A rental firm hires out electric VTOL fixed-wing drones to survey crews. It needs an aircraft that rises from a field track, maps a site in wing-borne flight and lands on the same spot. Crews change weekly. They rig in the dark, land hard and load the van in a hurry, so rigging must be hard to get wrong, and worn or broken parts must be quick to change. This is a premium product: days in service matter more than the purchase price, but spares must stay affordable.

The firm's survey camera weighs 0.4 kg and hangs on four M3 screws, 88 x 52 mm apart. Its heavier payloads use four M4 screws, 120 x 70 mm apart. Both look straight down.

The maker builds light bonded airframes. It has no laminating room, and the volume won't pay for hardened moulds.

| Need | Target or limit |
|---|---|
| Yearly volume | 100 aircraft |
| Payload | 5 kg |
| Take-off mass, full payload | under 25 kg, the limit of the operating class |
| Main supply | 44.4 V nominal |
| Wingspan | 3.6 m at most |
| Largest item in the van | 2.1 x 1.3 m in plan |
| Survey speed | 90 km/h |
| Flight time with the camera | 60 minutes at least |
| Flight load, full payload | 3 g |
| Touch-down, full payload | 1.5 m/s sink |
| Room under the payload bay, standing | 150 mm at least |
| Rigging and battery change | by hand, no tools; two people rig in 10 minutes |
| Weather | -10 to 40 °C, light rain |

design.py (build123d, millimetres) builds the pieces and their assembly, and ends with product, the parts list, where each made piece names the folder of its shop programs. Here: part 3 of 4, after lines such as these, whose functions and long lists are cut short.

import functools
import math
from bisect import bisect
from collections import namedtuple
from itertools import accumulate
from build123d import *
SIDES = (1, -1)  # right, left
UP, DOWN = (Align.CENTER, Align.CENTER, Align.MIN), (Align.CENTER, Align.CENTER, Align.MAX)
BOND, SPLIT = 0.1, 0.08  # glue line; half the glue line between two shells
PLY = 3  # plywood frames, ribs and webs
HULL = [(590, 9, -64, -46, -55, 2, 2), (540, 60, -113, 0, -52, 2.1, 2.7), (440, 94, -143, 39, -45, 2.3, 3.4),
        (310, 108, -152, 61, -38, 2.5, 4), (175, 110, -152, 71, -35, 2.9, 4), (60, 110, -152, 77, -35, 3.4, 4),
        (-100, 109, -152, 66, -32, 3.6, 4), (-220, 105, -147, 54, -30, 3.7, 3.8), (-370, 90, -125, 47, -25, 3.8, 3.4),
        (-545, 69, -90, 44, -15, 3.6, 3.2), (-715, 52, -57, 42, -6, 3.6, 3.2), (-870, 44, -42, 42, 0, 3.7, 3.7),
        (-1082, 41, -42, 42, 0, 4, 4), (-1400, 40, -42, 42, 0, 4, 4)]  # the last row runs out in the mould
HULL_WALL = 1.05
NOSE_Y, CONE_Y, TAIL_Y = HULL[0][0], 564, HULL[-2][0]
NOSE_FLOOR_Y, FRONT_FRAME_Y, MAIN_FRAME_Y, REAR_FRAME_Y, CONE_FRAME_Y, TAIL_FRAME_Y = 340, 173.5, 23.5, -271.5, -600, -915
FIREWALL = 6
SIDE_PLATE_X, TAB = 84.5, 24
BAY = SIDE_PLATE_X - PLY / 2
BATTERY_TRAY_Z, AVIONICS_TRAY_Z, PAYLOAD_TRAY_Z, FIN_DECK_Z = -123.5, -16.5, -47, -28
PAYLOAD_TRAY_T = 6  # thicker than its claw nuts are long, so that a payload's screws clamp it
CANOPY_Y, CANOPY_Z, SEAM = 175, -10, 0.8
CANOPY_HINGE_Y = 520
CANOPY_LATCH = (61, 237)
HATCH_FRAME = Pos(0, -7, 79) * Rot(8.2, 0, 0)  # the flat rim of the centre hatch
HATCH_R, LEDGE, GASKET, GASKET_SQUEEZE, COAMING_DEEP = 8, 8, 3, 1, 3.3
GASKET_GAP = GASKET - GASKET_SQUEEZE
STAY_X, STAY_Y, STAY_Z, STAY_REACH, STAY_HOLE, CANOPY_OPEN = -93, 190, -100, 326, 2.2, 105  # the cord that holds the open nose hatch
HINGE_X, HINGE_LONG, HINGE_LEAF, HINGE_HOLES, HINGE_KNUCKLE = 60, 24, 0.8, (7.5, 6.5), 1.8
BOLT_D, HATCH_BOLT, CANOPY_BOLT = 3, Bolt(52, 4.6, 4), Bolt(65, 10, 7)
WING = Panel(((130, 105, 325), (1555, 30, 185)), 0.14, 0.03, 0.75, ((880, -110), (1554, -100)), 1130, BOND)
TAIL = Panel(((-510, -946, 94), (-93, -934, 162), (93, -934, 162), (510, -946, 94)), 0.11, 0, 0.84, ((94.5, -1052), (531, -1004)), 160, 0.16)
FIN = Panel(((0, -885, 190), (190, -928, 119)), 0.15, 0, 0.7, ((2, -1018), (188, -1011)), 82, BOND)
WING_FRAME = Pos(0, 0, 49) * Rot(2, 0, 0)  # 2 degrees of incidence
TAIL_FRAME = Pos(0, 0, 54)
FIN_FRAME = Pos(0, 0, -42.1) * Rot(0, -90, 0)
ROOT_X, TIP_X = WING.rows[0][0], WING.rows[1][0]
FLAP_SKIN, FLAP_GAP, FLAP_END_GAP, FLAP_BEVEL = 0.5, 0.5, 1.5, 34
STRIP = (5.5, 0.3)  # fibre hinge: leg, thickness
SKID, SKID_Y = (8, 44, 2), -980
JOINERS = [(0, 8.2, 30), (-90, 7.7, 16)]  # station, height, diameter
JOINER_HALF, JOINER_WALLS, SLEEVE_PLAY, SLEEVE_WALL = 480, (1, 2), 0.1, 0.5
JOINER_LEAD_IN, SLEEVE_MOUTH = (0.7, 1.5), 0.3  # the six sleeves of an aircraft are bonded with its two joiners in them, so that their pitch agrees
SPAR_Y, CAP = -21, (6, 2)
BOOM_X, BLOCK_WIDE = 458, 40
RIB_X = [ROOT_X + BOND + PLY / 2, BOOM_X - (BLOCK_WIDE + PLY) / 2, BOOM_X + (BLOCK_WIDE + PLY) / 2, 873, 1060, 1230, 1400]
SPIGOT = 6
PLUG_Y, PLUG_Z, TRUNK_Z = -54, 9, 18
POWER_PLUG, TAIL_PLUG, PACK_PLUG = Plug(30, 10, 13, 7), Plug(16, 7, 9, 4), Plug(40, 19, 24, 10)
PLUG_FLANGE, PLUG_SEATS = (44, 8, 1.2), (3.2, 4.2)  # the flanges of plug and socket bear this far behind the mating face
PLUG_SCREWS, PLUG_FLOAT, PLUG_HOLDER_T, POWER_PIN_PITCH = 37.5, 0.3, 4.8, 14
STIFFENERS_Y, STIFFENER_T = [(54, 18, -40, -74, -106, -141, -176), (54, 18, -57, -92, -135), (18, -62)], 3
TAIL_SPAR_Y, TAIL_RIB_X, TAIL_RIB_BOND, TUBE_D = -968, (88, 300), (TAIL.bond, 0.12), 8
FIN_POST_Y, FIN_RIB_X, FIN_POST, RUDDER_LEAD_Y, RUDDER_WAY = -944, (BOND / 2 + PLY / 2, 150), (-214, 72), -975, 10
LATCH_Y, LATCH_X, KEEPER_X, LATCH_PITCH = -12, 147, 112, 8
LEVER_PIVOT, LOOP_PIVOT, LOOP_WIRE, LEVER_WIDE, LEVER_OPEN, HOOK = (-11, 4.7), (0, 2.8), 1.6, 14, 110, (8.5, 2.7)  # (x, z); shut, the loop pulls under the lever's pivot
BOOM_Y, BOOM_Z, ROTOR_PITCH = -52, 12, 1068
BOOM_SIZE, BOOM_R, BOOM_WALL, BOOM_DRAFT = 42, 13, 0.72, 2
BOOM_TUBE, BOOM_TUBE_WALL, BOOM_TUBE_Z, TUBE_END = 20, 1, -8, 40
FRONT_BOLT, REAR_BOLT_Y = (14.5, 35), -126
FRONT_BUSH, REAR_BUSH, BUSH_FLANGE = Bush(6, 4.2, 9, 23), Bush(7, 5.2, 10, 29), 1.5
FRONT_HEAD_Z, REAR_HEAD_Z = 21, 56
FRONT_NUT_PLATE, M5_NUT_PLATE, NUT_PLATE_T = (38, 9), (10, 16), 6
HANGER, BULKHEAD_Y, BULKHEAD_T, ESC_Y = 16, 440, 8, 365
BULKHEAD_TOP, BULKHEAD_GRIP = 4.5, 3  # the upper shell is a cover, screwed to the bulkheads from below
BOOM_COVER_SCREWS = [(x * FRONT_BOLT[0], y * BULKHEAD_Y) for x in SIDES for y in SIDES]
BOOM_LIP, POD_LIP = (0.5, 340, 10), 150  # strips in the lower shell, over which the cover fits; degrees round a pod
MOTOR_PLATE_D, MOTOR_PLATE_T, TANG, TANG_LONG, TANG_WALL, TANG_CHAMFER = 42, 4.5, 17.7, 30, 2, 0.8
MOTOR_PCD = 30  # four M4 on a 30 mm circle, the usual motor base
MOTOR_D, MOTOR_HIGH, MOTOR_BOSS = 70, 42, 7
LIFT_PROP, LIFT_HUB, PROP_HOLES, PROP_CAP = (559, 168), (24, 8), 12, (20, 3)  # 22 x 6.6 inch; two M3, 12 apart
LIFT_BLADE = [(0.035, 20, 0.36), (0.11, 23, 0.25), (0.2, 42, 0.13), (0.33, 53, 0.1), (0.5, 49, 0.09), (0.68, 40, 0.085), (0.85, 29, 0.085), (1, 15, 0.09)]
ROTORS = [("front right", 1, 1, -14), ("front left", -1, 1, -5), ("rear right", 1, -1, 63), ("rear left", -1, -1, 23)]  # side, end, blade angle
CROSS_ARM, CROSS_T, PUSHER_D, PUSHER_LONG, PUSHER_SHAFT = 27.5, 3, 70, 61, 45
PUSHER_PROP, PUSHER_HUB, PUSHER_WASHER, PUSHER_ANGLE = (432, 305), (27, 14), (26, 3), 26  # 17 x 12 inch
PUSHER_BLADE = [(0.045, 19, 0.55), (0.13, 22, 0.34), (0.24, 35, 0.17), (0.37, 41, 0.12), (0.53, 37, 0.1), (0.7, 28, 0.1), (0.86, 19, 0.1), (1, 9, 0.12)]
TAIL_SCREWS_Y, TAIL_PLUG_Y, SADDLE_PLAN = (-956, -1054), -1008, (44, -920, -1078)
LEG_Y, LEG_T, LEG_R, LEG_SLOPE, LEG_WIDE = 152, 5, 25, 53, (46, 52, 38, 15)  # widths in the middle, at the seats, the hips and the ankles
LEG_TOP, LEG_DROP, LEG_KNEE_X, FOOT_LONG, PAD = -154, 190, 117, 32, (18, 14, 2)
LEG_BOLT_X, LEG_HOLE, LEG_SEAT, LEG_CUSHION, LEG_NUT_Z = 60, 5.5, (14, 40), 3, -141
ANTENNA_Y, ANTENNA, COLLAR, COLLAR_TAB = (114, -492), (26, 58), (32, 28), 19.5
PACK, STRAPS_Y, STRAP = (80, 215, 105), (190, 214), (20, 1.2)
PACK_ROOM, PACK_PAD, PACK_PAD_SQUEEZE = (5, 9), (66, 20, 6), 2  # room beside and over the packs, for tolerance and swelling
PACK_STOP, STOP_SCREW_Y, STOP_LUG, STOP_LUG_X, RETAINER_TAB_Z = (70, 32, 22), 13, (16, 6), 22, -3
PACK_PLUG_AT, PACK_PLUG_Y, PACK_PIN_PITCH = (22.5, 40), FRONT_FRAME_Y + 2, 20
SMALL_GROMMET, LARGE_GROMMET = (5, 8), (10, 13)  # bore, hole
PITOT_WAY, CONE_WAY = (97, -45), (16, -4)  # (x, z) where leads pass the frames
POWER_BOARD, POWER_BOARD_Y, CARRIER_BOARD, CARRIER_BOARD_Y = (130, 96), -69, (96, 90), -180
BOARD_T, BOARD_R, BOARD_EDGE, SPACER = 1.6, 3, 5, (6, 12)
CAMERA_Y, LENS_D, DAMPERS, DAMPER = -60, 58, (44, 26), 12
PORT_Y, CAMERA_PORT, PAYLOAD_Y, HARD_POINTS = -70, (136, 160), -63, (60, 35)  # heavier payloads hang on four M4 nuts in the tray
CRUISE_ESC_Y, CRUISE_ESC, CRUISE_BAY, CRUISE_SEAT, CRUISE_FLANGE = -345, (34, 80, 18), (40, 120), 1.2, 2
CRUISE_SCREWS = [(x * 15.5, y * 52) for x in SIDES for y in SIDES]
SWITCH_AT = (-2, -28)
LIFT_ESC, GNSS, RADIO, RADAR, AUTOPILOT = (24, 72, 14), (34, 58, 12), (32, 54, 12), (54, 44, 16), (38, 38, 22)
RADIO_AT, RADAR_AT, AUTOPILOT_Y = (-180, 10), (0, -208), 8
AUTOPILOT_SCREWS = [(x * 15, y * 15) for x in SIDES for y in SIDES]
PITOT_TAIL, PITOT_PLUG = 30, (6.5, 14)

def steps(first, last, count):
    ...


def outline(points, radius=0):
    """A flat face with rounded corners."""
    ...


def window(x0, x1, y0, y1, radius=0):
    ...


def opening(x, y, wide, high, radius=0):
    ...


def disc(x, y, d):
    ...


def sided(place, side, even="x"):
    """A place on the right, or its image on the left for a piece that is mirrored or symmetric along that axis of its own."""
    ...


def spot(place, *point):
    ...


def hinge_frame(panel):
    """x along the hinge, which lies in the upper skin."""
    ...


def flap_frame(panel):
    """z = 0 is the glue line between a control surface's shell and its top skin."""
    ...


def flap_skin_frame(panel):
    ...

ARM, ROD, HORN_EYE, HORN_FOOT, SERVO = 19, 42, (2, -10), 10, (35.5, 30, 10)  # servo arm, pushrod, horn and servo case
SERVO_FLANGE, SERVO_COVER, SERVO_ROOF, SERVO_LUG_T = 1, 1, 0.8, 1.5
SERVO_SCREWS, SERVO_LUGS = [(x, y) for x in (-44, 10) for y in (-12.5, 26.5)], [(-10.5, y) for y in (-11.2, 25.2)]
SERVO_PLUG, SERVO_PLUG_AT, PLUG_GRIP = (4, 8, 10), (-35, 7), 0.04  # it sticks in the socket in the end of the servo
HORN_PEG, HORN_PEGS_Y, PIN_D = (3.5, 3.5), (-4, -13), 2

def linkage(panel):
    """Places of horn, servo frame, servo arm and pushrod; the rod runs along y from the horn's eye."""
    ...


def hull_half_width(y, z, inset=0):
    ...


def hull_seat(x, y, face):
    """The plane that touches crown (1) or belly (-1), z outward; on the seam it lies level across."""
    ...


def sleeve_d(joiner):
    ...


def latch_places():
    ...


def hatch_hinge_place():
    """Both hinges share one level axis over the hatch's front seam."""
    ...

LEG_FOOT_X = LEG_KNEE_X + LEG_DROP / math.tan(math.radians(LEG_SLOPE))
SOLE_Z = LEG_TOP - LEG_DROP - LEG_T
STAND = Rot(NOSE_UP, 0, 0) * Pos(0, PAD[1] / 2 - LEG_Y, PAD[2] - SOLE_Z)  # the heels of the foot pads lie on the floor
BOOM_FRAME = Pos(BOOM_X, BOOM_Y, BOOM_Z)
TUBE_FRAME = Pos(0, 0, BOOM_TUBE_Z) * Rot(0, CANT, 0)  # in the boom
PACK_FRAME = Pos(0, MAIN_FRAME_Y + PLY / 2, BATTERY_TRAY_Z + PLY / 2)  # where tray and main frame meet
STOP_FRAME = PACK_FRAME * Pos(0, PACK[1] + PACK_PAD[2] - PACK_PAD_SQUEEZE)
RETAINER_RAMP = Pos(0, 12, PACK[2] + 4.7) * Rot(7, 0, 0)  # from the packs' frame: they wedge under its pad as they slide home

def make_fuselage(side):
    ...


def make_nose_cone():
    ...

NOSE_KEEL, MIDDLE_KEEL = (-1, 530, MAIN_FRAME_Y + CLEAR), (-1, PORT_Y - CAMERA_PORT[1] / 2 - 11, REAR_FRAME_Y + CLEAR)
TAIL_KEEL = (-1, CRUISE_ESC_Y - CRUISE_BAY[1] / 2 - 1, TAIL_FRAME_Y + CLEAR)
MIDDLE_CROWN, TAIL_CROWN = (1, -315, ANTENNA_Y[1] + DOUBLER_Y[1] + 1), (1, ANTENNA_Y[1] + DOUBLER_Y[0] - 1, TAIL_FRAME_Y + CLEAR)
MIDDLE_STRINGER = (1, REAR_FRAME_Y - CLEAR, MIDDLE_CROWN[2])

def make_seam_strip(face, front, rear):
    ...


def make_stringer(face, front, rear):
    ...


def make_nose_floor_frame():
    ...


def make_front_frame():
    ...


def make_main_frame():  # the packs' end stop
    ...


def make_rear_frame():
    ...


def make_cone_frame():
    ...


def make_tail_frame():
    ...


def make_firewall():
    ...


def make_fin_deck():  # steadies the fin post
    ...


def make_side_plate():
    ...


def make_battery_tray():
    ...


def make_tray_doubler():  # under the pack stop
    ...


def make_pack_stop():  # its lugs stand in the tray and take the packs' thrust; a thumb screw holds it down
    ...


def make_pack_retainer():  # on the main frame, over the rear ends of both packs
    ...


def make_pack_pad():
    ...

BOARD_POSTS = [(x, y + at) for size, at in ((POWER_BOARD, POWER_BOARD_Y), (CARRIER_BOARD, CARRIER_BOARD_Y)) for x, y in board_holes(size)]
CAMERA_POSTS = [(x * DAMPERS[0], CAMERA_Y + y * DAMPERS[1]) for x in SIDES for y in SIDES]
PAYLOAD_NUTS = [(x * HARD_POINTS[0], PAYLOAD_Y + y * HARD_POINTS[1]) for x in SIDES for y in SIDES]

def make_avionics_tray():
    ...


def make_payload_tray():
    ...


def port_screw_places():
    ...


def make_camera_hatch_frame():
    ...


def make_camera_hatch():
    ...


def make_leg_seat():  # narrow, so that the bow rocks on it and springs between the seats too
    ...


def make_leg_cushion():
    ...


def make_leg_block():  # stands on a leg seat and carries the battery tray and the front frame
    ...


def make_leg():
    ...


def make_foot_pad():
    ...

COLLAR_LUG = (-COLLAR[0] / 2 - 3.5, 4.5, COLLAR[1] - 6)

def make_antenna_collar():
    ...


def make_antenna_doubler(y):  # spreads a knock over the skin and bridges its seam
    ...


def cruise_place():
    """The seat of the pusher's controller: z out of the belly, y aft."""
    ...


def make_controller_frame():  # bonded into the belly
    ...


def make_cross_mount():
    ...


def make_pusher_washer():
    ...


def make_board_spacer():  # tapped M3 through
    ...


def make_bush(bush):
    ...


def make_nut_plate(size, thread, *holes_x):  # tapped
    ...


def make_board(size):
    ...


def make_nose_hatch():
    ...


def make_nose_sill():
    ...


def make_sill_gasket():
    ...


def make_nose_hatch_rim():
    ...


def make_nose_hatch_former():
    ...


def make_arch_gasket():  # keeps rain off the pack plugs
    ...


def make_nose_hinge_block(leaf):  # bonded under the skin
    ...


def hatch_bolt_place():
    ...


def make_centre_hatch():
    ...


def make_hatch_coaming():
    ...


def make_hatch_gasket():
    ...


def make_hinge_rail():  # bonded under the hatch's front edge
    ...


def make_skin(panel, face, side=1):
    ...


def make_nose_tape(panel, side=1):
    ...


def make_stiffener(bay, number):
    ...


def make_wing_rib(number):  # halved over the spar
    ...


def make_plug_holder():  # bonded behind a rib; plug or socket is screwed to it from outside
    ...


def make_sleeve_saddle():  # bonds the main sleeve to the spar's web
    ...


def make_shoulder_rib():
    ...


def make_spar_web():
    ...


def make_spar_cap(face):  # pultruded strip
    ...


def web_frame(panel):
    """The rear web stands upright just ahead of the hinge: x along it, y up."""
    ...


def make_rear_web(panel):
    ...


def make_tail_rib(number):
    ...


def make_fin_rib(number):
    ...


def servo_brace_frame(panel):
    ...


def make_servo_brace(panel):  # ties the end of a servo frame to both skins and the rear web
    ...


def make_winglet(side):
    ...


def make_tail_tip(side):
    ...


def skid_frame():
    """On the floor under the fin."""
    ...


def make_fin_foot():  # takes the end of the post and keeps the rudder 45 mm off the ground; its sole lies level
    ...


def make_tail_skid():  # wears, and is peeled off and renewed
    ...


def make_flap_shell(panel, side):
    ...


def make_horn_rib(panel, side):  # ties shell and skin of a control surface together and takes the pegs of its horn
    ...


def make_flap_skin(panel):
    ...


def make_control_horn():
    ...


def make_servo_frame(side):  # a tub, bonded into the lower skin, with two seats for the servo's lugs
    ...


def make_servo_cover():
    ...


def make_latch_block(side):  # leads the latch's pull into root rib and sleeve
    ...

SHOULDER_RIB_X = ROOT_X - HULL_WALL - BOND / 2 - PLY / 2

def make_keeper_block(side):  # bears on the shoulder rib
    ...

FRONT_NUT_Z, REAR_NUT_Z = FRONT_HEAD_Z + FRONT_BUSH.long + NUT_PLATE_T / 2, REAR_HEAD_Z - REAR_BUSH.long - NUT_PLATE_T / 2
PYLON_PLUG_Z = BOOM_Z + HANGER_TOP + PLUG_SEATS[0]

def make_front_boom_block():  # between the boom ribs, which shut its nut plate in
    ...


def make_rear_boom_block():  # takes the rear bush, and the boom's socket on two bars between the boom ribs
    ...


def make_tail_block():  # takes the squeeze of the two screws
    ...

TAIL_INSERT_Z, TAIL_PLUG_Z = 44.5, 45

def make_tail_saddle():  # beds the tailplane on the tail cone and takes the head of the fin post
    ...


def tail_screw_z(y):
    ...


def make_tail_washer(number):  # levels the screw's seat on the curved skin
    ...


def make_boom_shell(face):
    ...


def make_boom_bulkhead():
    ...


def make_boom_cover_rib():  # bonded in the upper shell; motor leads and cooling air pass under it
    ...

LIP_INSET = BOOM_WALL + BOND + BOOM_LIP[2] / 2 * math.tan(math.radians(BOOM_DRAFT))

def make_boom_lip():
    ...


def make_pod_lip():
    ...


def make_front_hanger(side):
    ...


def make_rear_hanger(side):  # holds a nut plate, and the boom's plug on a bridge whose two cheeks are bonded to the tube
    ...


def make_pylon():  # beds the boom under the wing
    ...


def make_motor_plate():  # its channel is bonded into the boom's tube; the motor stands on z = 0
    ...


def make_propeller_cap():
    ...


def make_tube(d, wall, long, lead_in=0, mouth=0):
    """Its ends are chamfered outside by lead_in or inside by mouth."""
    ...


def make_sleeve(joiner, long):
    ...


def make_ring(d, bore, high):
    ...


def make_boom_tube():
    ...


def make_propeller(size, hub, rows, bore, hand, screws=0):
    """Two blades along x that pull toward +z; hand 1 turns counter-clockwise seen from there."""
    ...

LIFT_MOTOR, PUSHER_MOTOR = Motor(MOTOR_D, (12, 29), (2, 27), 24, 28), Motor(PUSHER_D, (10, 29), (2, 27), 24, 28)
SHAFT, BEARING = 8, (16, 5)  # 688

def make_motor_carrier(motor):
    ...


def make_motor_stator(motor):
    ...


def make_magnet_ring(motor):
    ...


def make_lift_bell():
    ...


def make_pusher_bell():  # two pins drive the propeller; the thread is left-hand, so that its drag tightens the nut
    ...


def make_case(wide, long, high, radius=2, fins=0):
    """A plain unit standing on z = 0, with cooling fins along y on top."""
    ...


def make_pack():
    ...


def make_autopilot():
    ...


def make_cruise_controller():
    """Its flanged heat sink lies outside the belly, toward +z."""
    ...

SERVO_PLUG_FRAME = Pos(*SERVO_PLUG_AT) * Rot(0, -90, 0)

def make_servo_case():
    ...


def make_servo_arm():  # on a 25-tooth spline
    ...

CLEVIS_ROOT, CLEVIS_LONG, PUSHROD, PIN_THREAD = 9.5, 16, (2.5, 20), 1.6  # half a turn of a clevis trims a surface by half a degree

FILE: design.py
def make_clevis():
    with BuildPart() as clevis:
        extrude(Plane.YZ * window(-2.5, CLEVIS_LONG, -2.4, 2.4, 2), 3, both=True)
        Box(2.3, 2 * CLEVIS_ROOT, 6, mode=Mode.SUBTRACT)
        extrude(Plane.YZ * disc(0, 0, PIN_D), 4, mode=Mode.SUBTRACT)
        extrude(Plane.YZ * disc(0, 0, PIN_THREAD), -4, mode=Mode.SUBTRACT)
        extrude(Plane.XZ.offset(-CLEVIS_ROOT) * disc(0, 0, PUSHROD[0]), -8, mode=Mode.SUBTRACT)
    return clevis.part


def make_clevis_pin():  # screws into one cheek of its clevis
    with BuildPart() as pin:
        with BuildSketch():
            Polygon((-3, 0), (4.2, 0), (4.2, 1.7), (3, 1.7), (3, PIN_D / 2 - 0.015), (-1.1, PIN_D / 2 - 0.015), (-1.1, PIN_THREAD / 2), (-3, PIN_THREAD / 2), align=None)
        revolve(axis=Axis.X)
        with Locations((4.2, 0, 0)):
            Box(1.2, 0.5, 4, mode=Mode.SUBTRACT)
    return pin.part


def make_rod(d, long):
    with BuildPart() as rod:
        Cylinder(d / 2, long, align=DOWN)
        chamfer(rod.edges().filter_by(GeomType.CIRCLE), 0.2)
    return rod.part


def strip_long(panel):
    return round(panel.rows[-1][0] - panel.hinge[0][0] - 22, -1)


def strip_frame(panel):
    return hinge_frame(panel) * Pos(10 + strip_long(panel) / 2, 0, 0)


def make_hinge_strip(panel):
    leg, t = STRIP
    s, c = math.sin(math.radians(FLAP_BEVEL)), math.cos(math.radians(FLAP_BEVEL))
    points = [(FLAP_GAP, -t), (FLAP_GAP, -leg), (FLAP_GAP - t, -leg), (FLAP_GAP - t, -2 * t), (-FLAP_GAP + t * (1 - 2 * s) / c, -2 * t),
              (-FLAP_GAP - leg * s + t * c, -leg * c - t * s), (-FLAP_GAP - leg * s, -leg * c), (-FLAP_GAP - t * s / c, -t)]
    with BuildPart() as strip:
        extrude(Plane.YZ * outline(points), strip_long(panel) / 2, both=True)
    return strip.part


def make_connector(size, male):
    """The mating face is z = 0 and the body lies below it; a pointed end keys the pair, and nose and mouth are chamfered."""
    grow = 0 if male else 0.15
    x, y = size.long / 2 - 2 + grow, size.wide / 2 - 1.5 + grow
    nose = outline([(-x, -y), (x - 1.5, -y), (x, 0), (x - 1.5, y), (-x, y)])
    with BuildPart() as body:
        extrude(opening(0, 0, size.long, size.wide, 1.5), -size.deep)
        if male:
            extrude(nose, size.nose)
            chamfer(body.edges().group_by(Axis.Z)[-1], 1)
        else:
            extrude(nose, -size.nose - 0.2, mode=Mode.SUBTRACT)
            chamfer(body.faces().sort_by(Axis.Z)[-1].inner_wires().edges(), 0.6)
        if size is POWER_PLUG:  # it floats on its two screws until they are tightened
            with BuildSketch(Plane.XY.offset(-PLUG_SEATS[not male])):
                SlotOverall(*PLUG_FLANGE[:2])
                with GridLocations(PLUG_SCREWS, 0, 2, 1):
                    Circle(1.1 + PLUG_FLOAT, mode=Mode.SUBTRACT)
                Rectangle(size.long - 3, size.wide, mode=Mode.SUBTRACT)
            extrude(amount=PLUG_FLANGE[2])
    return body.part


def make_draw_latch():
    """The base, with the lever's pivot and the tongue of the safety catch; the keeper lies toward -x."""
    x, z = LEVER_PIVOT
    with BuildPart() as base:
        extrude(window(-15, 14, -LEVER_WIDE / 2, LEVER_WIDE / 2, 1), 1)
        with BuildSketch(Plane.XZ):
            add([window(x - 1.4, x + 1.4, 1, z), disc(x, z, 2.8)])
        extrude(amount=LEVER_WIDE / 2 - 0.9, both=True)
        extrude(Plane.XZ * disc(x, z, LOOP_WIRE), LEVER_WIDE / 2, both=True)
        extrude(window(10, 10.6, -4, 4), 7.6)
        with GridLocations(LATCH_PITCH, 0, 2, 1):
            Hole(1.6)
    return base.part


def make_latch_lever():
    x, z = LEVER_PIVOT
    with BuildPart() as lever:
        with BuildSketch(Plane.XZ):
            add([outline([(x, z - 2.3), (-5, 1), (14, 1), (23, 5), (31, 8), (30.6, 9), (22, z + 2.3), (x, z + 2.3)]), disc(x, z, 4.6)])
            add([disc(*pivot, LOOP_WIRE + 0.08) for pivot in (LEVER_PIVOT, LOOP_PIVOT)], mode=Mode.SUBTRACT)
        extrude(amount=LEVER_WIDE / 2, both=True)
        with BuildSketch(Plane.XZ):
            add([window(x - 5, 24, 0, z + 1.5), window(x - 5, x, 0, 10), window(9, 12, 0, 10)])
        extrude(amount=LEVER_WIDE / 2 - 0.8, both=True, mode=Mode.SUBTRACT)
    return lever.part


def make_latch_loop():
    latch, keeper = latch_places()
    bar = spot(latch.inverse() * keeper, HOOK[0] - LOOP_WIRE / 2 - 0.08, 0, HOOK[1] + LOOP_WIRE / 2 + 0.08)
    (x, z), leg = LOOP_PIVOT, LEVER_WIDE / 2 + 1.1
    half = [(x, leg - 3, z), (x, leg, z), (bar.X, leg, bar.Z)]
    with BuildPart() as loop:
        with BuildLine() as wire:
            FilletPolyline(*half, *[(x, -y, z) for x, y, z in half[::-1]], radius=1)
        sweep(Plane(half[0], z_dir=(0, 1, 0)) * disc(0, 0, LOOP_WIRE), wire.wire())
    return loop.part


def make_latch_keeper():
    x, z = HOOK
    with BuildPart() as keeper:
        extrude(window(-8, 11, -7, 7, 2), 1)
        with BuildSketch(Plane.XZ):
            Polygon((-7, 1), (11, 1), (11, z + 1.7), (10, z + 2.7), (x - 1.1, z + 2.7), (x - 1.1, z + 1.8), (x, z + 1.8), (x, z), (-7, z), align=None)
        extrude(amount=4, both=True)
        extrude(Pos(0, 0, 1) * window(-8, 7.2, -3.1, 3.1), z, mode=Mode.SUBTRACT)
        with GridLocations(LATCH_PITCH, 0, 2, 1):
            Hole(1.6)
    return keeper.part


def make_hinge_leaf(leaf):
    """The fuselage's leaf (1) has the outer knuckles and the pin; the hatch's (-1) the middle one."""
    third = HINGE_LONG / 3
    with BuildPart() as hinge:
        extrude(opening(0, leaf * 6, HINGE_LONG, 8, 1), HINGE_LEAF)
        for x, long in ((-third, third), (third, third)) if leaf > 0 else ((0, third - 0.2),):
            with Locations((x, leaf * 1.5, 0)):
                Box(long, 3, HINGE_LEAF, align=UP)
            with Locations(Pos(x, 0, HINGE_KNUCKLE) * Rot(0, 90, 0)):
                Cylinder(HINGE_KNUCKLE - 0.1, long)
        with Locations(Pos(0, 0, HINGE_KNUCKLE) * Rot(0, 90, 0)):
            Cylinder(0.8 if leaf > 0 else 0.84, HINGE_LONG, mode=Mode.ADD if leaf > 0 else Mode.SUBTRACT)
        with Locations([(way * HINGE_HOLES[0], leaf * HINGE_HOLES[1]) for way in SIDES]):
            Hole(1.2)
    return hinge.part


def make_bolt_case(bolt):
    """Of a spring bolt, bonded under a hatch's skin; z = 0 is the outside of the skin."""
    with BuildPart() as case:
        extrude(Pos(0, 0, -HULL_WALL - 0.25) * window(-3.5, 3.5, -32, 14, 1), -bolt.deep - 1.9)
        with Locations(Pos(0, 4 + bolt.throw, -bolt.deep) * Rot(90, 0, 0)):
            Cylinder(BOLT_D / 2 + 0.05, 60, align=UP, mode=Mode.SUBTRACT)
        extrude(window(-1.1, 1.1, -1, 1 + bolt.throw), -bolt.deep, mode=Mode.SUBTRACT)
    return case.part


def make_bolt(bolt):
    with BuildPart() as pin:
        with Locations(Pos(0, 4, -bolt.deep) * Rot(90, 0, 0)):
            Cylinder(BOLT_D / 2, bolt.long + 4, align=UP)
        chamfer(pin.edges().sort_by(Axis.Y)[0], 0.8)
        extrude(Pos(0, 0, -bolt.deep) * opening(0, 0, 2, 2, 0.5), bolt.deep + 4)
    return pin.part


def make_antenna():
    with BuildPart() as antenna:
        Cylinder(ANTENNA[0] / 2, ANTENNA[1], align=UP)
        fillet(antenna.edges().sort_by(Axis.Z)[-1], 3)
        Cylinder(3.15, 12, align=DOWN)
    return antenna.part

def make_pitot():
    with BuildPart() as pitot:
        with BuildSketch(Plane.XZ):
            Polygon((0, -PITOT_TAIL - 4), (2.5, -PITOT_TAIL - 4), (2.5, -PITOT_TAIL), (3, -PITOT_TAIL), (3, 0), (5, 0), (5, 4), (2, 10), (2, 48), (1, 52), (0.6, 52), (0.6, 30), (0, 30), align=None)
        revolve()
    return pitot.part


def make_pitot_plug():
    with BuildPart() as plug, Locations((0, 0, -PITOT_TAIL)):
        Cylinder(PITOT_PLUG[0] / 2, PITOT_PLUG[1], align=DOWN)
        Hole(2.5, 5)
    return plug.part


def make_camera():
    """Hangs from z = 0 and looks down."""
    with BuildPart() as camera:
        extrude(opening(0, 0, 100, 66, 6), -3)
        extrude(opening(0, 0, 76, 64, 5), -44)
        Cylinder(LENS_D / 2, 84, align=DOWN)
        with Locations((0, 0, -84)):
            Cylinder(22, 4, mode=Mode.SUBTRACT)
        with GridLocations(2 * DAMPERS[0], 2 * DAMPERS[1], 2, 2):
            Hole(1.7)
    return camera.part


def make_damper():
    with BuildPart() as damper:
        Cylinder(6, DAMPER, align=DOWN)
        with Locations((0, 0, 0), (0, 0, -DAMPER)):
            Cylinder(1.5, DAMPER - 1, mode=Mode.SUBTRACT)
    return damper.part


def make_strap():
    wide, high = 2 * PACK[0] + 1, PACK[2] + PLY
    with BuildPart() as strap:
        with BuildSketch(Plane.XZ):
            RectangleRounded(wide + 2 * STRAP[1], high + 2 * STRAP[1], STRAP[1])
            Rectangle(wide, high, mode=Mode.SUBTRACT)
        extrude(amount=STRAP[0] / 2, both=True)
    return strap.part


def make_grommet(bore, hole):
    with BuildPart() as grommet:
        with BuildSketch(Plane.XZ):
            add(window(bore / 2, hole / 2 + 1.5, -PLY / 2 - 1.5, PLY / 2 + 1.5, 1))
            add(window(hole / 2, hole, -PLY / 2, PLY / 2), mode=Mode.SUBTRACT)
        revolve()
    return grommet.part


def make_hatch_stay():
    """A cord as it lies slack beside the packs, with a knot over the hatch's rim and one behind the front frame."""
    knots = [(STAY_Y, CANOPY_Z + PLY + 1.7), (FRONT_FRAME_Y - PLY / 2 - 1.7, STAY_Z)]
    folds = zip((STAY_Y, STAY_REACH, STAY_REACH, STAY_Y, STAY_Y, STAY_REACH, STAY_REACH), sorted(steps(-25, STAY_Z, 4) * 2, reverse=True))
    with BuildPart() as stay:
        with BuildLine(Plane.YZ) as run:
            FilletPolyline(knots[0], *folds, knots[1], radius=10)
        sweep(Pos(0, 0, knots[0][1]) * disc(0, STAY_Y, 1.5), run.wire())
        with Locations([(0, *knot) for knot in knots]):
            Sphere(2)
    return stay.part


def make_arming_switch():
    with BuildPart() as switch:
        with BuildSketch(Plane.XZ):
            Polygon((0, -16), (6, -16), (6, 0), (8, 0), (7, 2), (4.5, 2), (4.5, 3.5), (0, 3.5), align=None)
        revolve()
    return switch.part


def make_cap_screw(d, long):  # ISO 4762
    with BuildPart() as screw:
        Cylinder({2.5: 4.5, 3: 5.5, 4: 7, 5: 8.5}[d] / 2, d, align=UP)
        Cylinder(d / 2, long, align=DOWN)
        chamfer([screw.edges().sort_by(Axis.Z)[k] for k in (0, -1)], d / 10)
        with BuildSketch(Plane.XY.offset(d)):
            RegularPolygon({2.5: 2, 3: 2.5, 4: 3, 5: 4}[d] / 2, 6, major_radius=False)
        extrude(amount=-0.55 * d, mode=Mode.SUBTRACT)
    return screw.part


def make_button_screw(d, long):  # ISO 7380
    r, high = 0.95 * d, 0.55 * d
    with BuildPart() as screw:
        with BuildSketch(Plane.XZ):
            with BuildLine():
                Polyline((0.42 * d, high), (0, high), (0, -long), (0.38 * d, -long), (d / 2, 0.12 * d - long), (d / 2, 0), (r, 0), (r, 0.08 * d))
                RadiusArc((r, 0.08 * d), (0.42 * d, high), -1.1 * d)
            make_face()
        revolve()
        with BuildSketch(Plane.XY.offset(high)):
            RegularPolygon({3: 2, 4: 2.5, 5: 3}[d] / 2, 6, major_radius=False)
        extrude(amount=-0.35 * d, mode=Mode.SUBTRACT)
    return screw.part


def make_tapping_screw(long):  # ISO 7049, ST 2.2
    with BuildPart() as screw:
        with BuildSketch(Plane.XZ):
            Polygon((0, -long), (0.2, -long), (1.1, 1.8 - long), (1.1, 0), (2.1, 0), (2.1, 1.1), (1.4, 1.8), (0, 1.8), align=None)
        revolve()
        with Locations((0, 0, 1.8)):
            Box(2.2, 0.5, 1.9, mode=Mode.SUBTRACT)
            Box(0.5, 2.2, 1.9, mode=Mode.SUBTRACT)
    return screw.part


def make_thumb_screw():  # DIN 464, M4 x 10
    with BuildPart() as screw:
        with BuildSketch(Plane.XZ):
            Polygon((0, -10), (1.6, -10), (2, -9.6), (2, 0), (4, 0), (4, 6), (8, 6), (8, 9.5), (0, 9.5), align=None)
        revolve()
    return screw.part


def make_nut(d, flats, high, collar=0):
    with BuildPart() as nut:
        with BuildSketch():
            RegularPolygon(flats / 2, 6, major_radius=False)
        extrude(amount=high)
        if collar:
            Cylinder(flats / 2 - 0.5, high + collar, align=UP)
        Hole(d / 2)
    return nut.part


def make_claw_nut():  # M4; its four claws bite into the plywood and are left off
    with BuildPart() as nut:
        Cylinder(7.5, 1, align=UP)
        Cylinder(2.75, FIREWALL - 0.5, align=DOWN)
        Hole(2)
    return nut.part


# ---------------------------------------------------------------- assembly

def placed(part, *places):
    """Copies of a piece at places in the aircraft, as it stands on the floor."""
    return [STAND * place * part for place in places]


def pair(place, even="x"):
    return [sided(place, side, even) for side in SIDES]


def across(x):
    return Plane.YZ.offset(x).location


def station(y):
    return Plane.XZ.offset(-y).location


FLIP = Rot(180, 0, 0)
# name, place of the panel, panel, side, range with the trailing edge down as plus
SURFACES = [("right aileron", WING_FRAME, WING, 1, (-22, 28)), ("left aileron", WING_FRAME, WING, -1, (-22, 28)),
            ("right elevator", TAIL_FRAME, TAIL, 1, (-25, 25)), ("left elevator", TAIL_FRAME, TAIL, -1, (-25, 25)),
            ("rudder", FIN_FRAME, FIN, -1, (-25, 25))]


def on_surfaces(place, even="x", only=None):
    """place(panel) on each control surface."""
    return [frame * sided(place(panel), side, even) for _, frame, panel, side, _ in SURFACES if only in (None, panel)]


if __name__ == "__main__":
    HOME = Location()
    booms = pair(BOOM_FRAME)
    tubes = pair(BOOM_FRAME * TUBE_FRAME)
    motors = [tubes[side < 0] * Pos(0, end * ROTOR_PITCH / 2, TANG / 2) for _, side, end, _ in ROTORS]
    bells = [motor * Rot(0, 0, rotor[3]) for motor, rotor in zip(motors, ROTORS)]
    propellers = [bell * Pos(0, 0, MOTOR_HIGH + MOTOR_BOSS) for bell in bells]
    motor_holes = PolarLocations(MOTOR_PCD / 2, 4, 45).locations
    cross = station(TAIL_Y)
    cross_holes = [cross * Pos(x * CROSS_ARM, y * CROSS_ARM) for x in SIDES for y in SIDES]
    pusher = cross * Pos(0, 0, CROSS_T)
    pusher_hub = pusher * Pos(0, 0, PUSHER_LONG + PUSHER_HUB[1])
    legs = [Pos(0, LEG_Y) * Rot(0, 0, turn) for turn in (0, 180)]
    leg_bolts = [leg * Pos(LEG_BOLT_X, 0) for leg in legs]
    antennas = [hull_seat(0, y, 1) for y in ANTENNA_Y]
    collar_screws = [place * Pos(COLLAR_LUG[0], -COLLAR_LUG[1], COLLAR_LUG[2]) * Rot(90, 0, 0) for place in antennas]
    latches, keepers = (pair(place, "y") for place in latch_places())
    latch_blocks = [place * Pos(0, 0, -WING.skin - 2 * BOND) for place in latches] + [place * Pos(0, 0, -HULL_WALL - 2 * BOND) for place in keepers]
    latch_holes = [Pos(way * LATCH_PITCH / 2, 0, 0) for way in SIDES]
    hinges = [*pair(hatch_hinge_place()), hull_seat(0, CANOPY_HINGE_Y, 1)]
    bolts = [hatch_bolt_place(), *pair(hull_seat(*CANOPY_LATCH, 1) * Pos(0, 0, -0.05))]
    seats = on_surfaces(lambda panel: linkage(panel).seat)
    covers = on_surfaces(lambda panel: linkage(panel).seat * Pos(0, 0, -SERVO_FLANGE - SERVO_COVER / 2), "z")
    cover_screws = [seat * Pos(surface[3] * x, y, -SERVO_FLANGE - SERVO_COVER) * FLIP for seat, surface in zip(seats, SURFACES) for x, y in SERVO_SCREWS]
    arms = on_surfaces(lambda panel: linkage(panel).arm, "y")
    rods = on_surfaces(lambda panel: linkage(panel).rod)
    clevises = [rod * end * Rot(0, 90 - 90 * surface[3], 0) for rod, surface in zip(rods, SURFACES) for end in (HOME, Pos(0, ROD, 0) * FLIP)]
    horns = on_surfaces(lambda panel: linkage(panel).horn)
    servos = on_surfaces(lambda panel: linkage(panel).seat * Pos(0, 0, SERVO[2] / 2), "z")
    servo_screws = [seat * Pos(surface[3] * x, y, (SERVO[2] - SERVO_LUG_T) / 2) * FLIP for seat, surface in zip(seats, SURFACES) for x, y in SERVO_LUGS]
    root_plugs = pair(WING_FRAME * Plane((ROOT_X, PLUG_Y, PLUG_Z), x_dir=(0, 1, 0), z_dir=(-1, 0, 0)).location, "y")
    boom_plugs = pair(Pos(BOOM_X, PLUG_Y, PYLON_PLUG_Z) * Rot(0, 0, 90), "y")
    plugs = root_plugs + boom_plugs
    plug_seats = [place * turn * Pos(0, 0, -seat) for turn, seat in zip((HOME, FLIP), PLUG_SEATS) for place in plugs]
    tail_socket = Pos(0, TAIL_PLUG_Y, TAIL_PLUG_Z) * Rot(0, 0, 90)
    pack_plugs = pair(Pos(PACK_PLUG_AT[0], PACK_PLUG_Y, PACK_PLUG_AT[1]) * Rot(90, 0, 0))
    packs = pair(Pos(PACK[0] / 2 + 0.5, MAIN_FRAME_Y + (PLY + PACK[1]) / 2, BATTERY_TRAY_Z + PLY / 2))
    joiners = [WING_FRAME * Pos(0, y, z) * Rot(0, 90, 0) for y, z, _ in JOINERS]
    sleeve_long = RIB_X[2] + PLY / 2 - ROOT_X - BOND
    ribs = [pair(WING_FRAME * across(x), "z") for x in RIB_X]
    spars = pair(WING_FRAME * station(SPAR_Y), "z")
    stiffeners = [[pair(WING_FRAME * station(y), "z") for y in row] for row in STIFFENERS_Y]
    front_bolts = [Pos(side * BOOM_X + way * FRONT_BOLT[0], FRONT_BOLT[1]) for side in SIDES for way in SIDES]
    rear_bolts = pair(Pos(BOOM_X, REAR_BOLT_Y))
    posts = [Pos(x, y, AVIONICS_TRAY_Z + PLY / 2) for x, y in BOARD_POSTS]
    power_board, carrier_board = (Pos(0, y, AVIONICS_TRAY_Z + PLY / 2 + SPACER[1]) for y in (POWER_BOARD_Y, CARRIER_BOARD_Y))
    dampers = [Pos(x, y, PAYLOAD_TRAY_Z - PAYLOAD_TRAY_T / 2) for x, y in CAMERA_POSTS]
    camera = Pos(0, CAMERA_Y, PAYLOAD_TRAY_Z - PAYLOAD_TRAY_T / 2 - DAMPER)
    radio, gnss = pair(Pos(BAY, *RADIO_AT) * Rot(0, -90, 0))
    radar = Pos(*RADAR_AT, AVIONICS_TRAY_Z - PLY / 2) * Rot(0, 180, 0)
    cruise = cruise_place()
    bulkheads = [sided(BOOM_FRAME * station(end * BULKHEAD_Y), side, "z") for _, side, end, _ in ROTORS]
    switch = Pos(-hull_half_width(*SWITCH_AT) - BOND, *SWITCH_AT) * Rot(0, -90, 0)
    lift_blades = {hand: make_propeller(LIFT_PROP, LIFT_HUB, LIFT_BLADE, 4.05, hand, PROP_HOLES) for hand in SIDES}
    stop_nut = STOP_FRAME * Pos(0, STOP_SCREW_Y)
    autopilot = carrier_board * Pos(0, AUTOPILOT_Y, BOARD_T)
    pitot = Pos(0, NOSE_Y, HULL[0][4]) * Rot(-90, 0, 0)
    tail_screws = [TAIL_FRAME * Pos(0, y, tail_screw_z(y)) for y in TAIL_SCREWS_Y]
    lip_x, lip_y = (BOOM_SIZE - BOOM_LIP[0]) / 2 - LIP_INSET, BULKHEAD_Y - (BULKHEAD_T + BOOM_LIP[1] + 1) / 2

    assembly = Compound(children=[
        *placed(make_fuselage(1), HOME),  # Fuselage right
        *placed(make_fuselage(-1), HOME),  # Fuselage left
        *placed(make_nose_cone(), HOME),  # Nose cone
        *placed(make_seam_strip(*NOSE_KEEL), HOME),  # Nose keel strip
        *placed(make_seam_strip(*MIDDLE_KEEL), HOME),  # Middle keel strip
        *placed(make_seam_strip(*TAIL_KEEL), HOME),  # Tail keel strip
        *placed(make_seam_strip(*MIDDLE_CROWN), HOME),  # Middle crown strip
        *placed(make_seam_strip(*TAIL_CROWN), HOME),  # Tail crown strip
        *placed(make_stringer(*TAIL_KEEL), across(0)),  # Keel stringer
        *placed(make_stringer(*MIDDLE_STRINGER), across(0)),  # Middle crown stringer
        *placed(make_stringer(*TAIL_CROWN), across(0)),  # Tail crown stringer
        *placed(make_nose_floor_frame(), station(NOSE_FLOOR_Y)),  # Nose floor frame
        *placed(make_front_frame(), station(FRONT_FRAME_Y)),  # Front frame
        *placed(make_main_frame(), station(MAIN_FRAME_Y)),  # Main frame
        *placed(make_rear_frame(), station(REAR_FRAME_Y)),  # Rear frame
        *placed(make_cone_frame(), station(CONE_FRAME_Y)),  # Cone frame
        *placed(make_tail_frame(), station(TAIL_FRAME_Y)),  # Tail frame
        *placed(make_firewall(), station(TAIL_Y + FIREWALL / 2)),  # Firewall
        *placed(make_fin_deck(), Pos(0, 0, FIN_DECK_Z)),  # Fin deck
        *placed(make_side_plate(), *pair(across(SIDE_PLATE_X), "z")),  # Side plate
        *placed(make_shoulder_rib(), *pair(WING_FRAME * across(SHOULDER_RIB_X), "z")),  # Shoulder rib
        *placed(make_battery_tray(), Pos(0, 0, BATTERY_TRAY_Z)),  # Battery tray
        *placed(make_tray_doubler(), STOP_FRAME * Pos(0, 0, -1.5 * PLY)),  # Tray doubler
        *placed(make_pack_stop(), STOP_FRAME),  # Pack stop
        *placed(make_pack_retainer(), PACK_FRAME),  # Pack retainer
        *placed(make_pack_pad(), *[place * Pos(0, 0, -PACK_PAD[2] / 2) for place in (PACK_FRAME * RETAINER_RAMP, STOP_FRAME * Pos(0, 0, PACK_STOP[2] / 2) * Rot(-90, 0, 0))]),  # Pack pad
        *placed(make_avionics_tray(), Pos(0, 0, AVIONICS_TRAY_Z)),  # Avionics tray
        *placed(make_payload_tray(), Pos(0, 0, PAYLOAD_TRAY_Z)),  # Payload tray
        *placed(make_camera_hatch_frame(), Pos(0, PORT_Y)),  # Camera hatch frame
        *placed(make_camera_hatch(), Pos(0, PORT_Y)),  # Camera hatch
        *placed(make_leg_block(), *legs),  # Leg block
        *placed(make_leg_seat(), *legs),  # Leg seat
        *placed(make_leg_cushion(), *[place * Pos(0, 0, LEG_TOP + LEG_CUSHION / 2) for place in leg_bolts]),  # Leg cushion
        *placed(make_leg(), Pos(0, LEG_Y, LEG_TOP)),  # Leg
        *placed(make_foot_pad(), *pair(Pos(LEG_FOOT_X + FOOT_LONG - PAD[0] / 2 - 1, LEG_Y, SOLE_Z - PAD[2] / 2))),  # Foot pad
        *placed(make_nose_hatch(), HOME),  # Nose hatch
        *placed(make_nose_sill(), Pos(0, 0, CANOPY_Z - GASKET_GAP - PLY / 2)),  # Nose sill
        *placed(make_sill_gasket(), Pos(0, 0, CANOPY_Z - GASKET_GAP + GASKET / 2)),  # Sill gasket
        *placed(make_arch_gasket(), station(CANOPY_Y + GASKET / 2)),  # Arch gasket
        *placed(make_hatch_stay(), Pos(STAY_X, 0)),  # Hatch stay
        *placed(make_nose_hatch_rim(), Pos(0, 0, CANOPY_Z + PLY / 2)),  # Nose hatch rim
        *placed(make_nose_hatch_former(), station(CANOPY_Y + GASKET_GAP + PLY / 2)),  # Nose hatch former
        *placed(make_nose_hinge_block(1), HOME),  # Nose hinge block
        *placed(make_nose_hinge_block(-1), HOME),  # Hatch hinge block
        *placed(make_centre_hatch(), HATCH_FRAME),  # Centre hatch
        *placed(make_hatch_coaming(), HATCH_FRAME),  # Hatch coaming
        *placed(make_hatch_gasket(), HATCH_FRAME * Pos(0, 0, GASKET_SQUEEZE - GASKET / 2)),  # Hatch gasket
        *placed(make_hinge_rail(), HATCH_FRAME),  # Hinge rail
        *placed(make_hinge_leaf(1), *hinges),  # Fixed hinge leaf
        *placed(make_hinge_leaf(-1), *hinges),  # Hatch hinge leaf
        *placed(make_bolt_case(HATCH_BOLT), bolts[0]),  # Hatch latch case
        *placed(make_bolt_case(CANOPY_BOLT), *bolts[1:]),  # Nose latch case
        *placed(make_bolt(HATCH_BOLT), bolts[0]),  # Centre latch pin
        *placed(make_bolt(CANOPY_BOLT), *bolts[1:]),  # Nose latch pin
        *placed(make_antenna_doubler(ANTENNA_Y[0]), HOME),  # Front antenna doubler
        *placed(make_antenna_doubler(ANTENNA_Y[1]), HOME),  # Rear antenna doubler
        *placed(make_antenna_collar(), *antennas),  # Antenna collar
        *placed(make_antenna(), *[place * Pos(0, 0, 3) for place in antennas]),  # Antenna
        *placed(make_skin(WING, 1, 1), WING_FRAME),  # Wing upper skin right
        *placed(make_skin(WING, 1, -1), WING_FRAME),  # Wing upper skin left
        *placed(make_skin(WING, -1, 1), WING_FRAME),  # Wing lower skin right
        *placed(make_skin(WING, -1, -1), WING_FRAME),  # Wing lower skin left
        *placed(make_winglet(1), WING_FRAME),  # Winglet right
        *placed(make_winglet(-1), WING_FRAME),  # Winglet left
        *placed(make_spar_web(), *spars),  # Spar web
        *placed(make_spar_cap(1), *spars),  # Upper spar cap
        *placed(make_spar_cap(-1), *spars),  # Lower spar cap
        *placed(make_wing_rib(0), *ribs[0]),  # Root rib
        *placed(make_wing_rib(1), *ribs[1]),  # Inner boom rib
        *placed(make_wing_rib(2), *ribs[2]),  # Outer boom rib
        *placed(make_wing_rib(3), *ribs[3]),  # Closing rib
        *placed(make_wing_rib(4), *ribs[4]),  # Servo rib
        *placed(make_wing_rib(5), *ribs[5]),  # Outer rib
        *placed(make_wing_rib(6), *ribs[6]),  # Tip rib
        *placed(make_stiffener(0, 0), *stiffeners[0][0]),  # Inner stiffener A
        *placed(make_stiffener(0, 1), *stiffeners[0][1]),  # Inner stiffener B
        *placed(make_stiffener(0, 2), *stiffeners[0][2]),  # Inner stiffener C
        *placed(make_stiffener(0, 3), *stiffeners[0][3]),  # Inner stiffener D
        *placed(make_stiffener(0, 4), *stiffeners[0][4]),  # Inner stiffener E
        *placed(make_stiffener(0, 5), *stiffeners[0][5]),  # Inner stiffener F
        *placed(make_stiffener(0, 6), *stiffeners[0][6]),  # Inner stiffener G
        *placed(make_stiffener(1, 0), *stiffeners[1][0]),  # Middle stiffener A
        *placed(make_stiffener(1, 1), *stiffeners[1][1]),  # Middle stiffener B
        *placed(make_stiffener(1, 2), *stiffeners[1][2]),  # Middle stiffener C
        *placed(make_stiffener(1, 3), *stiffeners[1][3]),  # Middle stiffener D
        *placed(make_stiffener(1, 4), *stiffeners[1][4]),  # Middle stiffener E
        *placed(make_stiffener(2, 0), *stiffeners[2][0]),  # Outer stiffener A
        *placed(make_stiffener(2, 1), *stiffeners[2][1]),  # Outer stiffener B
        *placed(make_nose_tape(WING, 1), WING_FRAME),  # Wing nose tape right
        *placed(make_nose_tape(WING, -1), WING_FRAME),  # Wing nose tape left
        *placed(make_nose_tape(TAIL), TAIL_FRAME),  # Tail nose tape
        *placed(make_nose_tape(FIN, -1), FIN_FRAME),  # Fin nose tape
        *placed(make_rear_web(WING), *on_surfaces(web_frame, "z", WING)),  # Wing rear web
        *placed(make_rear_web(TAIL), *on_surfaces(web_frame, "z", TAIL)),  # Tail rear web
        *placed(make_rear_web(FIN), *on_surfaces(web_frame, "z", FIN)),  # Fin rear web
        *placed(make_servo_brace(WING), *on_surfaces(servo_brace_frame, "z", WING)),  # Wing servo brace
        *placed(make_servo_brace(TAIL), *on_surfaces(servo_brace_frame, "z", TAIL)),  # Tail servo brace
        *placed(make_servo_brace(FIN), *on_surfaces(servo_brace_frame, "z", FIN)),  # Fin servo brace
        *placed(make_front_boom_block(), *pair(Pos(BOOM_X, 0))),  # Front boom block
        *placed(make_rear_boom_block(), *pair(Pos(BOOM_X, 0))),  # Rear boom block
        *placed(make_tube(JOINERS[0][2], JOINER_WALLS[0], 2 * JOINER_HALF, JOINER_LEAD_IN[0]), joiners[0]),  # Main joiner
        *placed(make_tube(JOINERS[1][2], JOINER_WALLS[1], 2 * JOINER_HALF, JOINER_LEAD_IN[1]), joiners[1]),  # Rear joiner
        *placed(make_tube(sleeve_d(JOINERS[0][2]), SLEEVE_WALL, 2 * ROOT_X, mouth=SLEEVE_MOUTH), joiners[0]),  # Main centre sleeve
        *placed(make_tube(sleeve_d(JOINERS[1][2]), SLEEVE_WALL, 2 * ROOT_X, mouth=SLEEVE_MOUTH), joiners[1]),  # Rear centre sleeve
        *placed(make_sleeve(JOINERS[0][2], sleeve_long), *pair(joiners[0] * Pos(0, 0, ROOT_X + BOND))),  # Main wing sleeve
        *placed(make_sleeve(JOINERS[1][2], sleeve_long), *pair(joiners[1] * Pos(0, 0, ROOT_X + BOND))),  # Rear wing sleeve
        *placed(make_sleeve_saddle(), *[place for x in (ROOT_X + 24, BOOM_X) for place in pair(WING_FRAME * across(x) * Pos(*JOINERS[0][:2]), "z")]),  # Sleeve saddle
        *placed(make_draw_latch(), *latches),  # Draw latch
        *placed(make_latch_lever(), *latches),  # Latch lever
        *placed(make_latch_loop(), *latches),  # Latch loop
        *placed(make_latch_keeper(), *keepers),  # Latch keeper
        *placed(make_latch_block(1), WING_FRAME),  # Latch block right
        *placed(make_latch_block(-1), WING_FRAME),  # Latch block left
        *placed(make_keeper_block(1), WING_FRAME),  # Keeper block right
        *placed(make_keeper_block(-1), WING_FRAME),  # Keeper block left
        *placed(make_skin(TAIL, 1), TAIL_FRAME),  # Tail upper skin
        *placed(make_skin(TAIL, -1), TAIL_FRAME),  # Tail lower skin
        *placed(make_tail_tip(1), TAIL_FRAME),  # Tail tip right
        *placed(make_tail_tip(-1), TAIL_FRAME),  # Tail tip left
        *placed(make_tail_rib(0), *[place for x in ((SADDLE_PLAN[0] - PLY) / 2, TAIL_RIB_X[0]) for place in pair(TAIL_FRAME * across(x), "z")]),  # Inner tail rib
        *placed(make_tail_rib(1), *pair(TAIL_FRAME * across(TAIL_RIB_X[1]), "z")),  # Outer tail rib
        *placed(make_tube(TUBE_D, 1, 2 * (TAIL.rows[-1][0] - SPIGOT)), TAIL_FRAME * Pos(0, TAIL_SPAR_Y) * Rot(0, 90, 0)),  # Tail spar
        *placed(make_tail_block(), TAIL_FRAME),  # Tail block
        *placed(make_tail_saddle(), HOME),  # Tail saddle
        *placed(make_tail_washer(0), TAIL_FRAME),  # Front screw seat
        *placed(make_tail_washer(1), TAIL_FRAME),  # Rear screw seat
        *placed(make_skin(FIN, 1, -1), FIN_FRAME),  # Fin skin left
        *placed(make_skin(FIN, -1, -1), FIN_FRAME),  # Fin skin right
        *placed(make_fin_rib(0), FIN_FRAME * across(-FIN_RIB_X[0])),  # Upper fin rib
        *placed(make_fin_rib(1), FIN_FRAME * across(-FIN_RIB_X[1])),  # Lower fin rib
        *placed(make_tube(TUBE_D, 1, FIN_POST[1] - FIN_POST[0]), FIN_FRAME * Pos(sum(FIN_POST) / 2, FIN_POST_Y) * Rot(0, 90, 0)),  # Fin post
        *placed(make_fin_foot(), FIN_FRAME),  # Fin foot
        *placed(make_tail_skid(), skid_frame() * Pos(0, 0, SKID[2] / 2)),  # Tail skid
        *placed(make_flap_shell(WING, 1), on_surfaces(flap_frame)[0]),  # Aileron shell right
        *placed(make_flap_shell(WING, -1), on_surfaces(flap_frame)[1]),  # Aileron shell left
        *placed(make_flap_shell(TAIL, 1), on_surfaces(flap_frame)[2]),  # Elevator shell right
        *placed(make_flap_shell(TAIL, -1), on_surfaces(flap_frame)[3]),  # Elevator shell left
        *placed(make_flap_shell(FIN, -1), on_surfaces(flap_frame)[4]),  # Rudder shell
        *placed(make_flap_skin(WING), *on_surfaces(flap_skin_frame, "z", WING)),  # Aileron skin
        *placed(make_flap_skin(TAIL), *on_surfaces(flap_skin_frame, "z", TAIL)),  # Elevator skin
        *placed(make_flap_skin(FIN), *on_surfaces(flap_skin_frame, "z", FIN)),  # Rudder skin
        *placed(make_hinge_strip(WING), *on_surfaces(strip_frame, "x", WING)),  # Aileron hinge
        *placed(make_hinge_strip(TAIL), *on_surfaces(strip_frame, "x", TAIL)),  # Elevator hinge
        *placed(make_hinge_strip(FIN), *on_surfaces(strip_frame, "x", FIN)),  # Rudder hinge
        *placed(make_horn_rib(WING, 1), on_surfaces(flap_frame)[0]),  # Aileron rib right
        *placed(make_horn_rib(WING, -1), on_surfaces(flap_frame)[1]),  # Aileron rib left
        *placed(make_horn_rib(TAIL, 1), on_surfaces(flap_frame)[2]),  # Elevator rib right
        *placed(make_horn_rib(TAIL, -1), on_surfaces(flap_frame)[3]),  # Elevator rib left
        *placed(make_horn_rib(FIN, -1), on_surfaces(flap_frame)[4]),  # Rudder rib
        *placed(make_control_horn(), *horns),  # Control horn
        *placed(make_servo_frame(1), seats[0], seats[2]),  # Servo frame right
        *placed(make_servo_frame(-1), seats[1], seats[3], seats[4]),  # Servo frame left
        *placed(make_servo_case(), *servos),  # Servo
        *placed(make_case(*SERVO_PLUG, 1), *[servo * SERVO_PLUG_FRAME for servo in servos]),  # Servo plug
        *placed(make_servo_arm(), *arms),  # Servo arm
        *placed(make_servo_cover(), *covers),  # Servo cover
        *placed(make_rod(*PUSHROD), *[rod * Pos(0, (ROD + PUSHROD[1]) / 2) * Rot(-90, 0, 0) for rod in rods]),  # Pushrod
        *placed(make_nut(PUSHROD[0], 5, 2), *[clevis * Pos(0, CLEVIS_LONG) * Rot(-90, 0, 0) for clevis in clevises]),  # Pushrod nut
        *placed(make_clevis(), *clevises),  # Clevis
        *placed(make_clevis_pin(), *clevises),  # Clevis pin
        *placed(make_boom_shell(1), *booms),  # Boom upper shell
        *placed(make_boom_shell(-1), *[boom * Rot(0, 180, 0) for boom in booms]),  # Boom lower shell
        *placed(make_boom_lip(), *[boom * Pos(x * lip_x, y * lip_y) for boom in booms for x in SIDES for y in SIDES]),  # Boom lip
        *placed(make_pod_lip(), *[boom * Rot(0, 0, turn) * Pos(0, ROTOR_PITCH / 2) for boom in booms for turn in (0, 180)]),  # Pod lip
        *placed(make_boom_tube(), *tubes),  # Boom tube
        *placed(make_boom_bulkhead(), *bulkheads),  # Boom bulkhead
        *placed(make_boom_cover_rib(), *bulkheads),  # Boom cover rib
        *placed(make_front_hanger(1), Pos(BOOM_X, FRONT_BOLT[1], BOOM_Z)),  # Front hanger right
        *placed(make_front_hanger(-1), Pos(-BOOM_X, FRONT_BOLT[1], BOOM_Z)),  # Front hanger left
        *placed(make_rear_hanger(1), Pos(BOOM_X, REAR_BOLT_Y, BOOM_Z)),  # Rear hanger right
        *placed(make_rear_hanger(-1), Pos(-BOOM_X, REAR_BOLT_Y, BOOM_Z)),  # Rear hanger left
        *placed(make_pylon(), *pair(Pos(BOOM_X, 0))),  # Pylon
        *placed(make_bush(FRONT_BUSH), *[place * Pos(0, 0, FRONT_HEAD_Z) for place in front_bolts]),  # Front bush
        *placed(make_bush(REAR_BUSH), *[place * Pos(0, 0, REAR_HEAD_Z) * FLIP for place in rear_bolts]),  # Rear bush

        *placed(make_nut_plate(FRONT_NUT_PLATE, 4, FRONT_BOLT[0], -FRONT_BOLT[0]), *pair(Pos(BOOM_X, FRONT_BOLT[1], FRONT_NUT_Z))),  # Nut plate M4
        *placed(make_nut_plate(M5_NUT_PLATE, 5, 0), *[place * Pos(0, 0, REAR_NUT_Z) for place in rear_bolts],
                *[place * Pos(0, 0, LEG_NUT_Z + NUT_PLATE_T / 2) for place in leg_bolts]),  # Nut plate M5
        *placed(make_motor_plate(), *[motor * Rot(0, 0, 90 - 90 * rotor[2]) for motor, rotor in zip(motors, ROTORS)]),  # Motor plate
        *placed(make_case(*LIFT_ESC, fins=4), *[tubes[side < 0] * Pos(0, end * ESC_Y, BOOM_TUBE / 2) for _, side, end, _ in ROTORS]),  # Lift controller
        *placed(make_motor_carrier(LIFT_MOTOR), *motors),  # Lift motor base
        *placed(make_motor_stator(LIFT_MOTOR), *motors),  # Lift stator
        *placed(make_ring(BEARING[0], SHAFT, BEARING[1]), *[motor * Pos(0, 0, z) for motor in motors for z in LIFT_MOTOR.bearings]),  # Lift motor bearing
        *placed(make_magnet_ring(LIFT_MOTOR), *bells),  # Lift magnet ring
        *placed(make_lift_bell(), *bells),  # Lift rotor
        *placed(lift_blades[1], propellers[0], propellers[3]),  # Lift propeller CCW
        *placed(lift_blades[-1], propellers[1], propellers[2]),  # Lift propeller CW
        *placed(make_propeller_cap(), *[place * Pos(0, 0, LIFT_HUB[1]) for place in propellers]),  # Propeller cap
        *placed(make_cross_mount(), cross),  # Cross mount
        *placed(make_motor_carrier(PUSHER_MOTOR), pusher),  # Pusher motor base
        *placed(make_motor_stator(PUSHER_MOTOR), pusher),  # Pusher stator
        *placed(make_ring(BEARING[0], SHAFT, BEARING[1]), *[pusher * Pos(0, 0, z) for z in PUSHER_MOTOR.bearings]),  # Pusher motor bearing
        *placed(make_magnet_ring(PUSHER_MOTOR), pusher),  # Pusher magnet ring
        *placed(make_pusher_bell(), pusher),  # Pusher rotor
        *placed(make_propeller(PUSHER_PROP, PUSHER_HUB, PUSHER_BLADE, 6.1, 1), pusher_hub * FLIP * Rot(0, 0, PUSHER_ANGLE)),  # Pusher propeller
        *placed(make_pusher_washer(), pusher_hub),  # Pusher washer
        *placed(make_nut(6, 10, 5.2, 1.8), pusher_hub * Pos(0, 0, PUSHER_WASHER[1])),  # Pusher nut
        *placed(make_grommet(*SMALL_GROMMET), *[station(y) * Pos(*PITOT_WAY) for y in (MAIN_FRAME_Y, FRONT_FRAME_Y)]),  # Small grommet
        *placed(make_grommet(*LARGE_GROMMET), *pair(station(CONE_FRAME_Y) * Pos(*CONE_WAY))),  # Large grommet
        *placed(make_controller_frame(), cruise),  # Controller frame
        *placed(make_cruise_controller(), cruise),  # Pusher controller
        *placed(make_pack(), *packs),  # Battery pack
        *placed(make_strap(), *[Pos(0, y, BATTERY_TRAY_Z + PACK[2] / 2) for y in STRAPS_Y]),  # Strap
        *placed(make_board(POWER_BOARD), power_board),  # Power board
        *placed(make_board(CARRIER_BOARD), carrier_board),  # Carrier board
        *placed(make_board_spacer(), *posts),  # Board spacer
        *placed(make_autopilot(), autopilot),  # Autopilot
        *placed(make_case(*GNSS), gnss),  # GNSS receiver
        *placed(make_case(*RADIO, fins=5), radio),  # Telemetry radio
        *placed(make_case(*RADAR, 5), radar),  # Landing radar
        *placed(make_pitot(), pitot),  # Pitot probe
        *placed(make_pitot_plug(), pitot),  # Pitot plug
        *placed(make_arming_switch(), switch),  # Arming switch
        *placed(make_camera(), camera),  # Survey camera
        *placed(make_damper(), *dampers),  # Damper
        *placed(make_connector(POWER_PLUG, True), *plugs),  # Power plug
        *placed(make_connector(POWER_PLUG, False), *[place * FLIP for place in plugs]),  # Power socket
        *placed(make_plug_holder(), *[plug_seats[k] * Pos(0, 0, -PLUG_HOLDER_T / 2) for k in (0, 1, 4, 5)]),  # Plug holder
        *placed(make_connector(TAIL_PLUG, True), tail_socket * FLIP),  # Tail plug
        *placed(make_connector(TAIL_PLUG, False), tail_socket),  # Tail socket
        *placed(make_connector(PACK_PLUG, False), *pack_plugs),  # Pack plug
        *placed(make_connector(PACK_PLUG, True), *[place * FLIP for place in pack_plugs]),  # Pack inlet
        *placed(make_button_screw(3, 6), *[place * hole * Pos(0, 0, 1) for place in latches + keepers for hole in latch_holes],
                *[post * Pos(0, 0, SPACER[1] + BOARD_T) for post in posts]),  # Screw M3x6
        *placed(make_button_screw(3, 8), *[post * Pos(0, 0, -PLY) * FLIP for post in posts],
                *[place * Pos(0, 0, -DAMPER - 3) * FLIP for place in dampers]),  # Screw M3x8
        *placed(make_button_screw(3, 10), *[place * Pos(0, 0, PAYLOAD_TRAY_T) for place in dampers]),  # Screw M3x10
        *placed(make_cap_screw(3, 14), *collar_screws),  # Collar screw
        *placed(make_nut(3, 5.5, 2.4, 1.6), *[place * Pos(0, 0, -2 * COLLAR_LUG[1]) * FLIP * Rot(0, 0, 30) for place in collar_screws]),  # Collar nut
        *placed(make_button_screw(3, 16), *[place * Pos(way * PROP_HOLES / 2, 0, LIFT_HUB[1] + PROP_CAP[1]) for place in propellers for way in SIDES]),  # Propeller screw
        *placed(make_cap_screw(4, 10), *[motor * hole * Pos(0, 0, -MOTOR_PLATE_T) * FLIP for motor in motors for hole in motor_holes],
                *[cross * hole * FLIP for hole in motor_holes]),  # Motor screw
        *placed(make_ring(9, 4.3, 0.8), *[place * Pos(0, 0, CROSS_T) for place in cross_holes], *tail_screws),  # Mount washer
        *placed(make_cap_screw(4, 12), *[place * Pos(0, 0, CROSS_T + 0.8) for place in cross_holes]),  # Mount screw
        *placed(make_claw_nut(), *[place * Pos(0, 0, -FIREWALL) * FLIP for place in cross_holes],
                *[Pos(x, y, PAYLOAD_TRAY_Z + PAYLOAD_TRAY_T / 2) for x, y in PAYLOAD_NUTS], stop_nut * Pos(0, 0, -2 * PLY) * FLIP),  # Claw nut
        *placed(make_thumb_screw(), stop_nut * Pos(0, 0, 3)),  # Thumb screw
        *placed(make_button_screw(4, 25), *[place * Pos(0, 0, 0.8) for place in tail_screws]),  # Tail screw
        *placed(make_cap_screw(4, 30), *[place * Pos(0, 0, FRONT_HEAD_Z) * FLIP for place in front_bolts]),  # Front boom screw
        *placed(make_cap_screw(5, 35), *[place * Pos(0, 0, REAR_HEAD_Z) for place in rear_bolts]),  # Rear boom screw
        *placed(make_button_screw(5, 25), *[place * Pos(0, 0, LEG_TOP - LEG_T) * FLIP for place in leg_bolts]),  # Leg screw
        *placed(make_cap_screw(2.5, 6), *[autopilot * Pos(x, y, -BOARD_T) * FLIP for x, y in AUTOPILOT_SCREWS]),  # Autopilot screw
        *placed(make_tapping_screw(9.5), *cover_screws, *[Pos(0, PORT_Y) * place for place in port_screw_places()],
                *[cruise * Pos(x, y, CRUISE_FLANGE) for x, y in CRUISE_SCREWS],
                *[boom * Pos(x, y, BULKHEAD_TOP - BULKHEAD_GRIP) * FLIP for boom in booms for x, y in BOOM_COVER_SCREWS],
                *[place * Pos(0, -COLLAR_TAB, 3) for place in antennas]),  # Cover screw
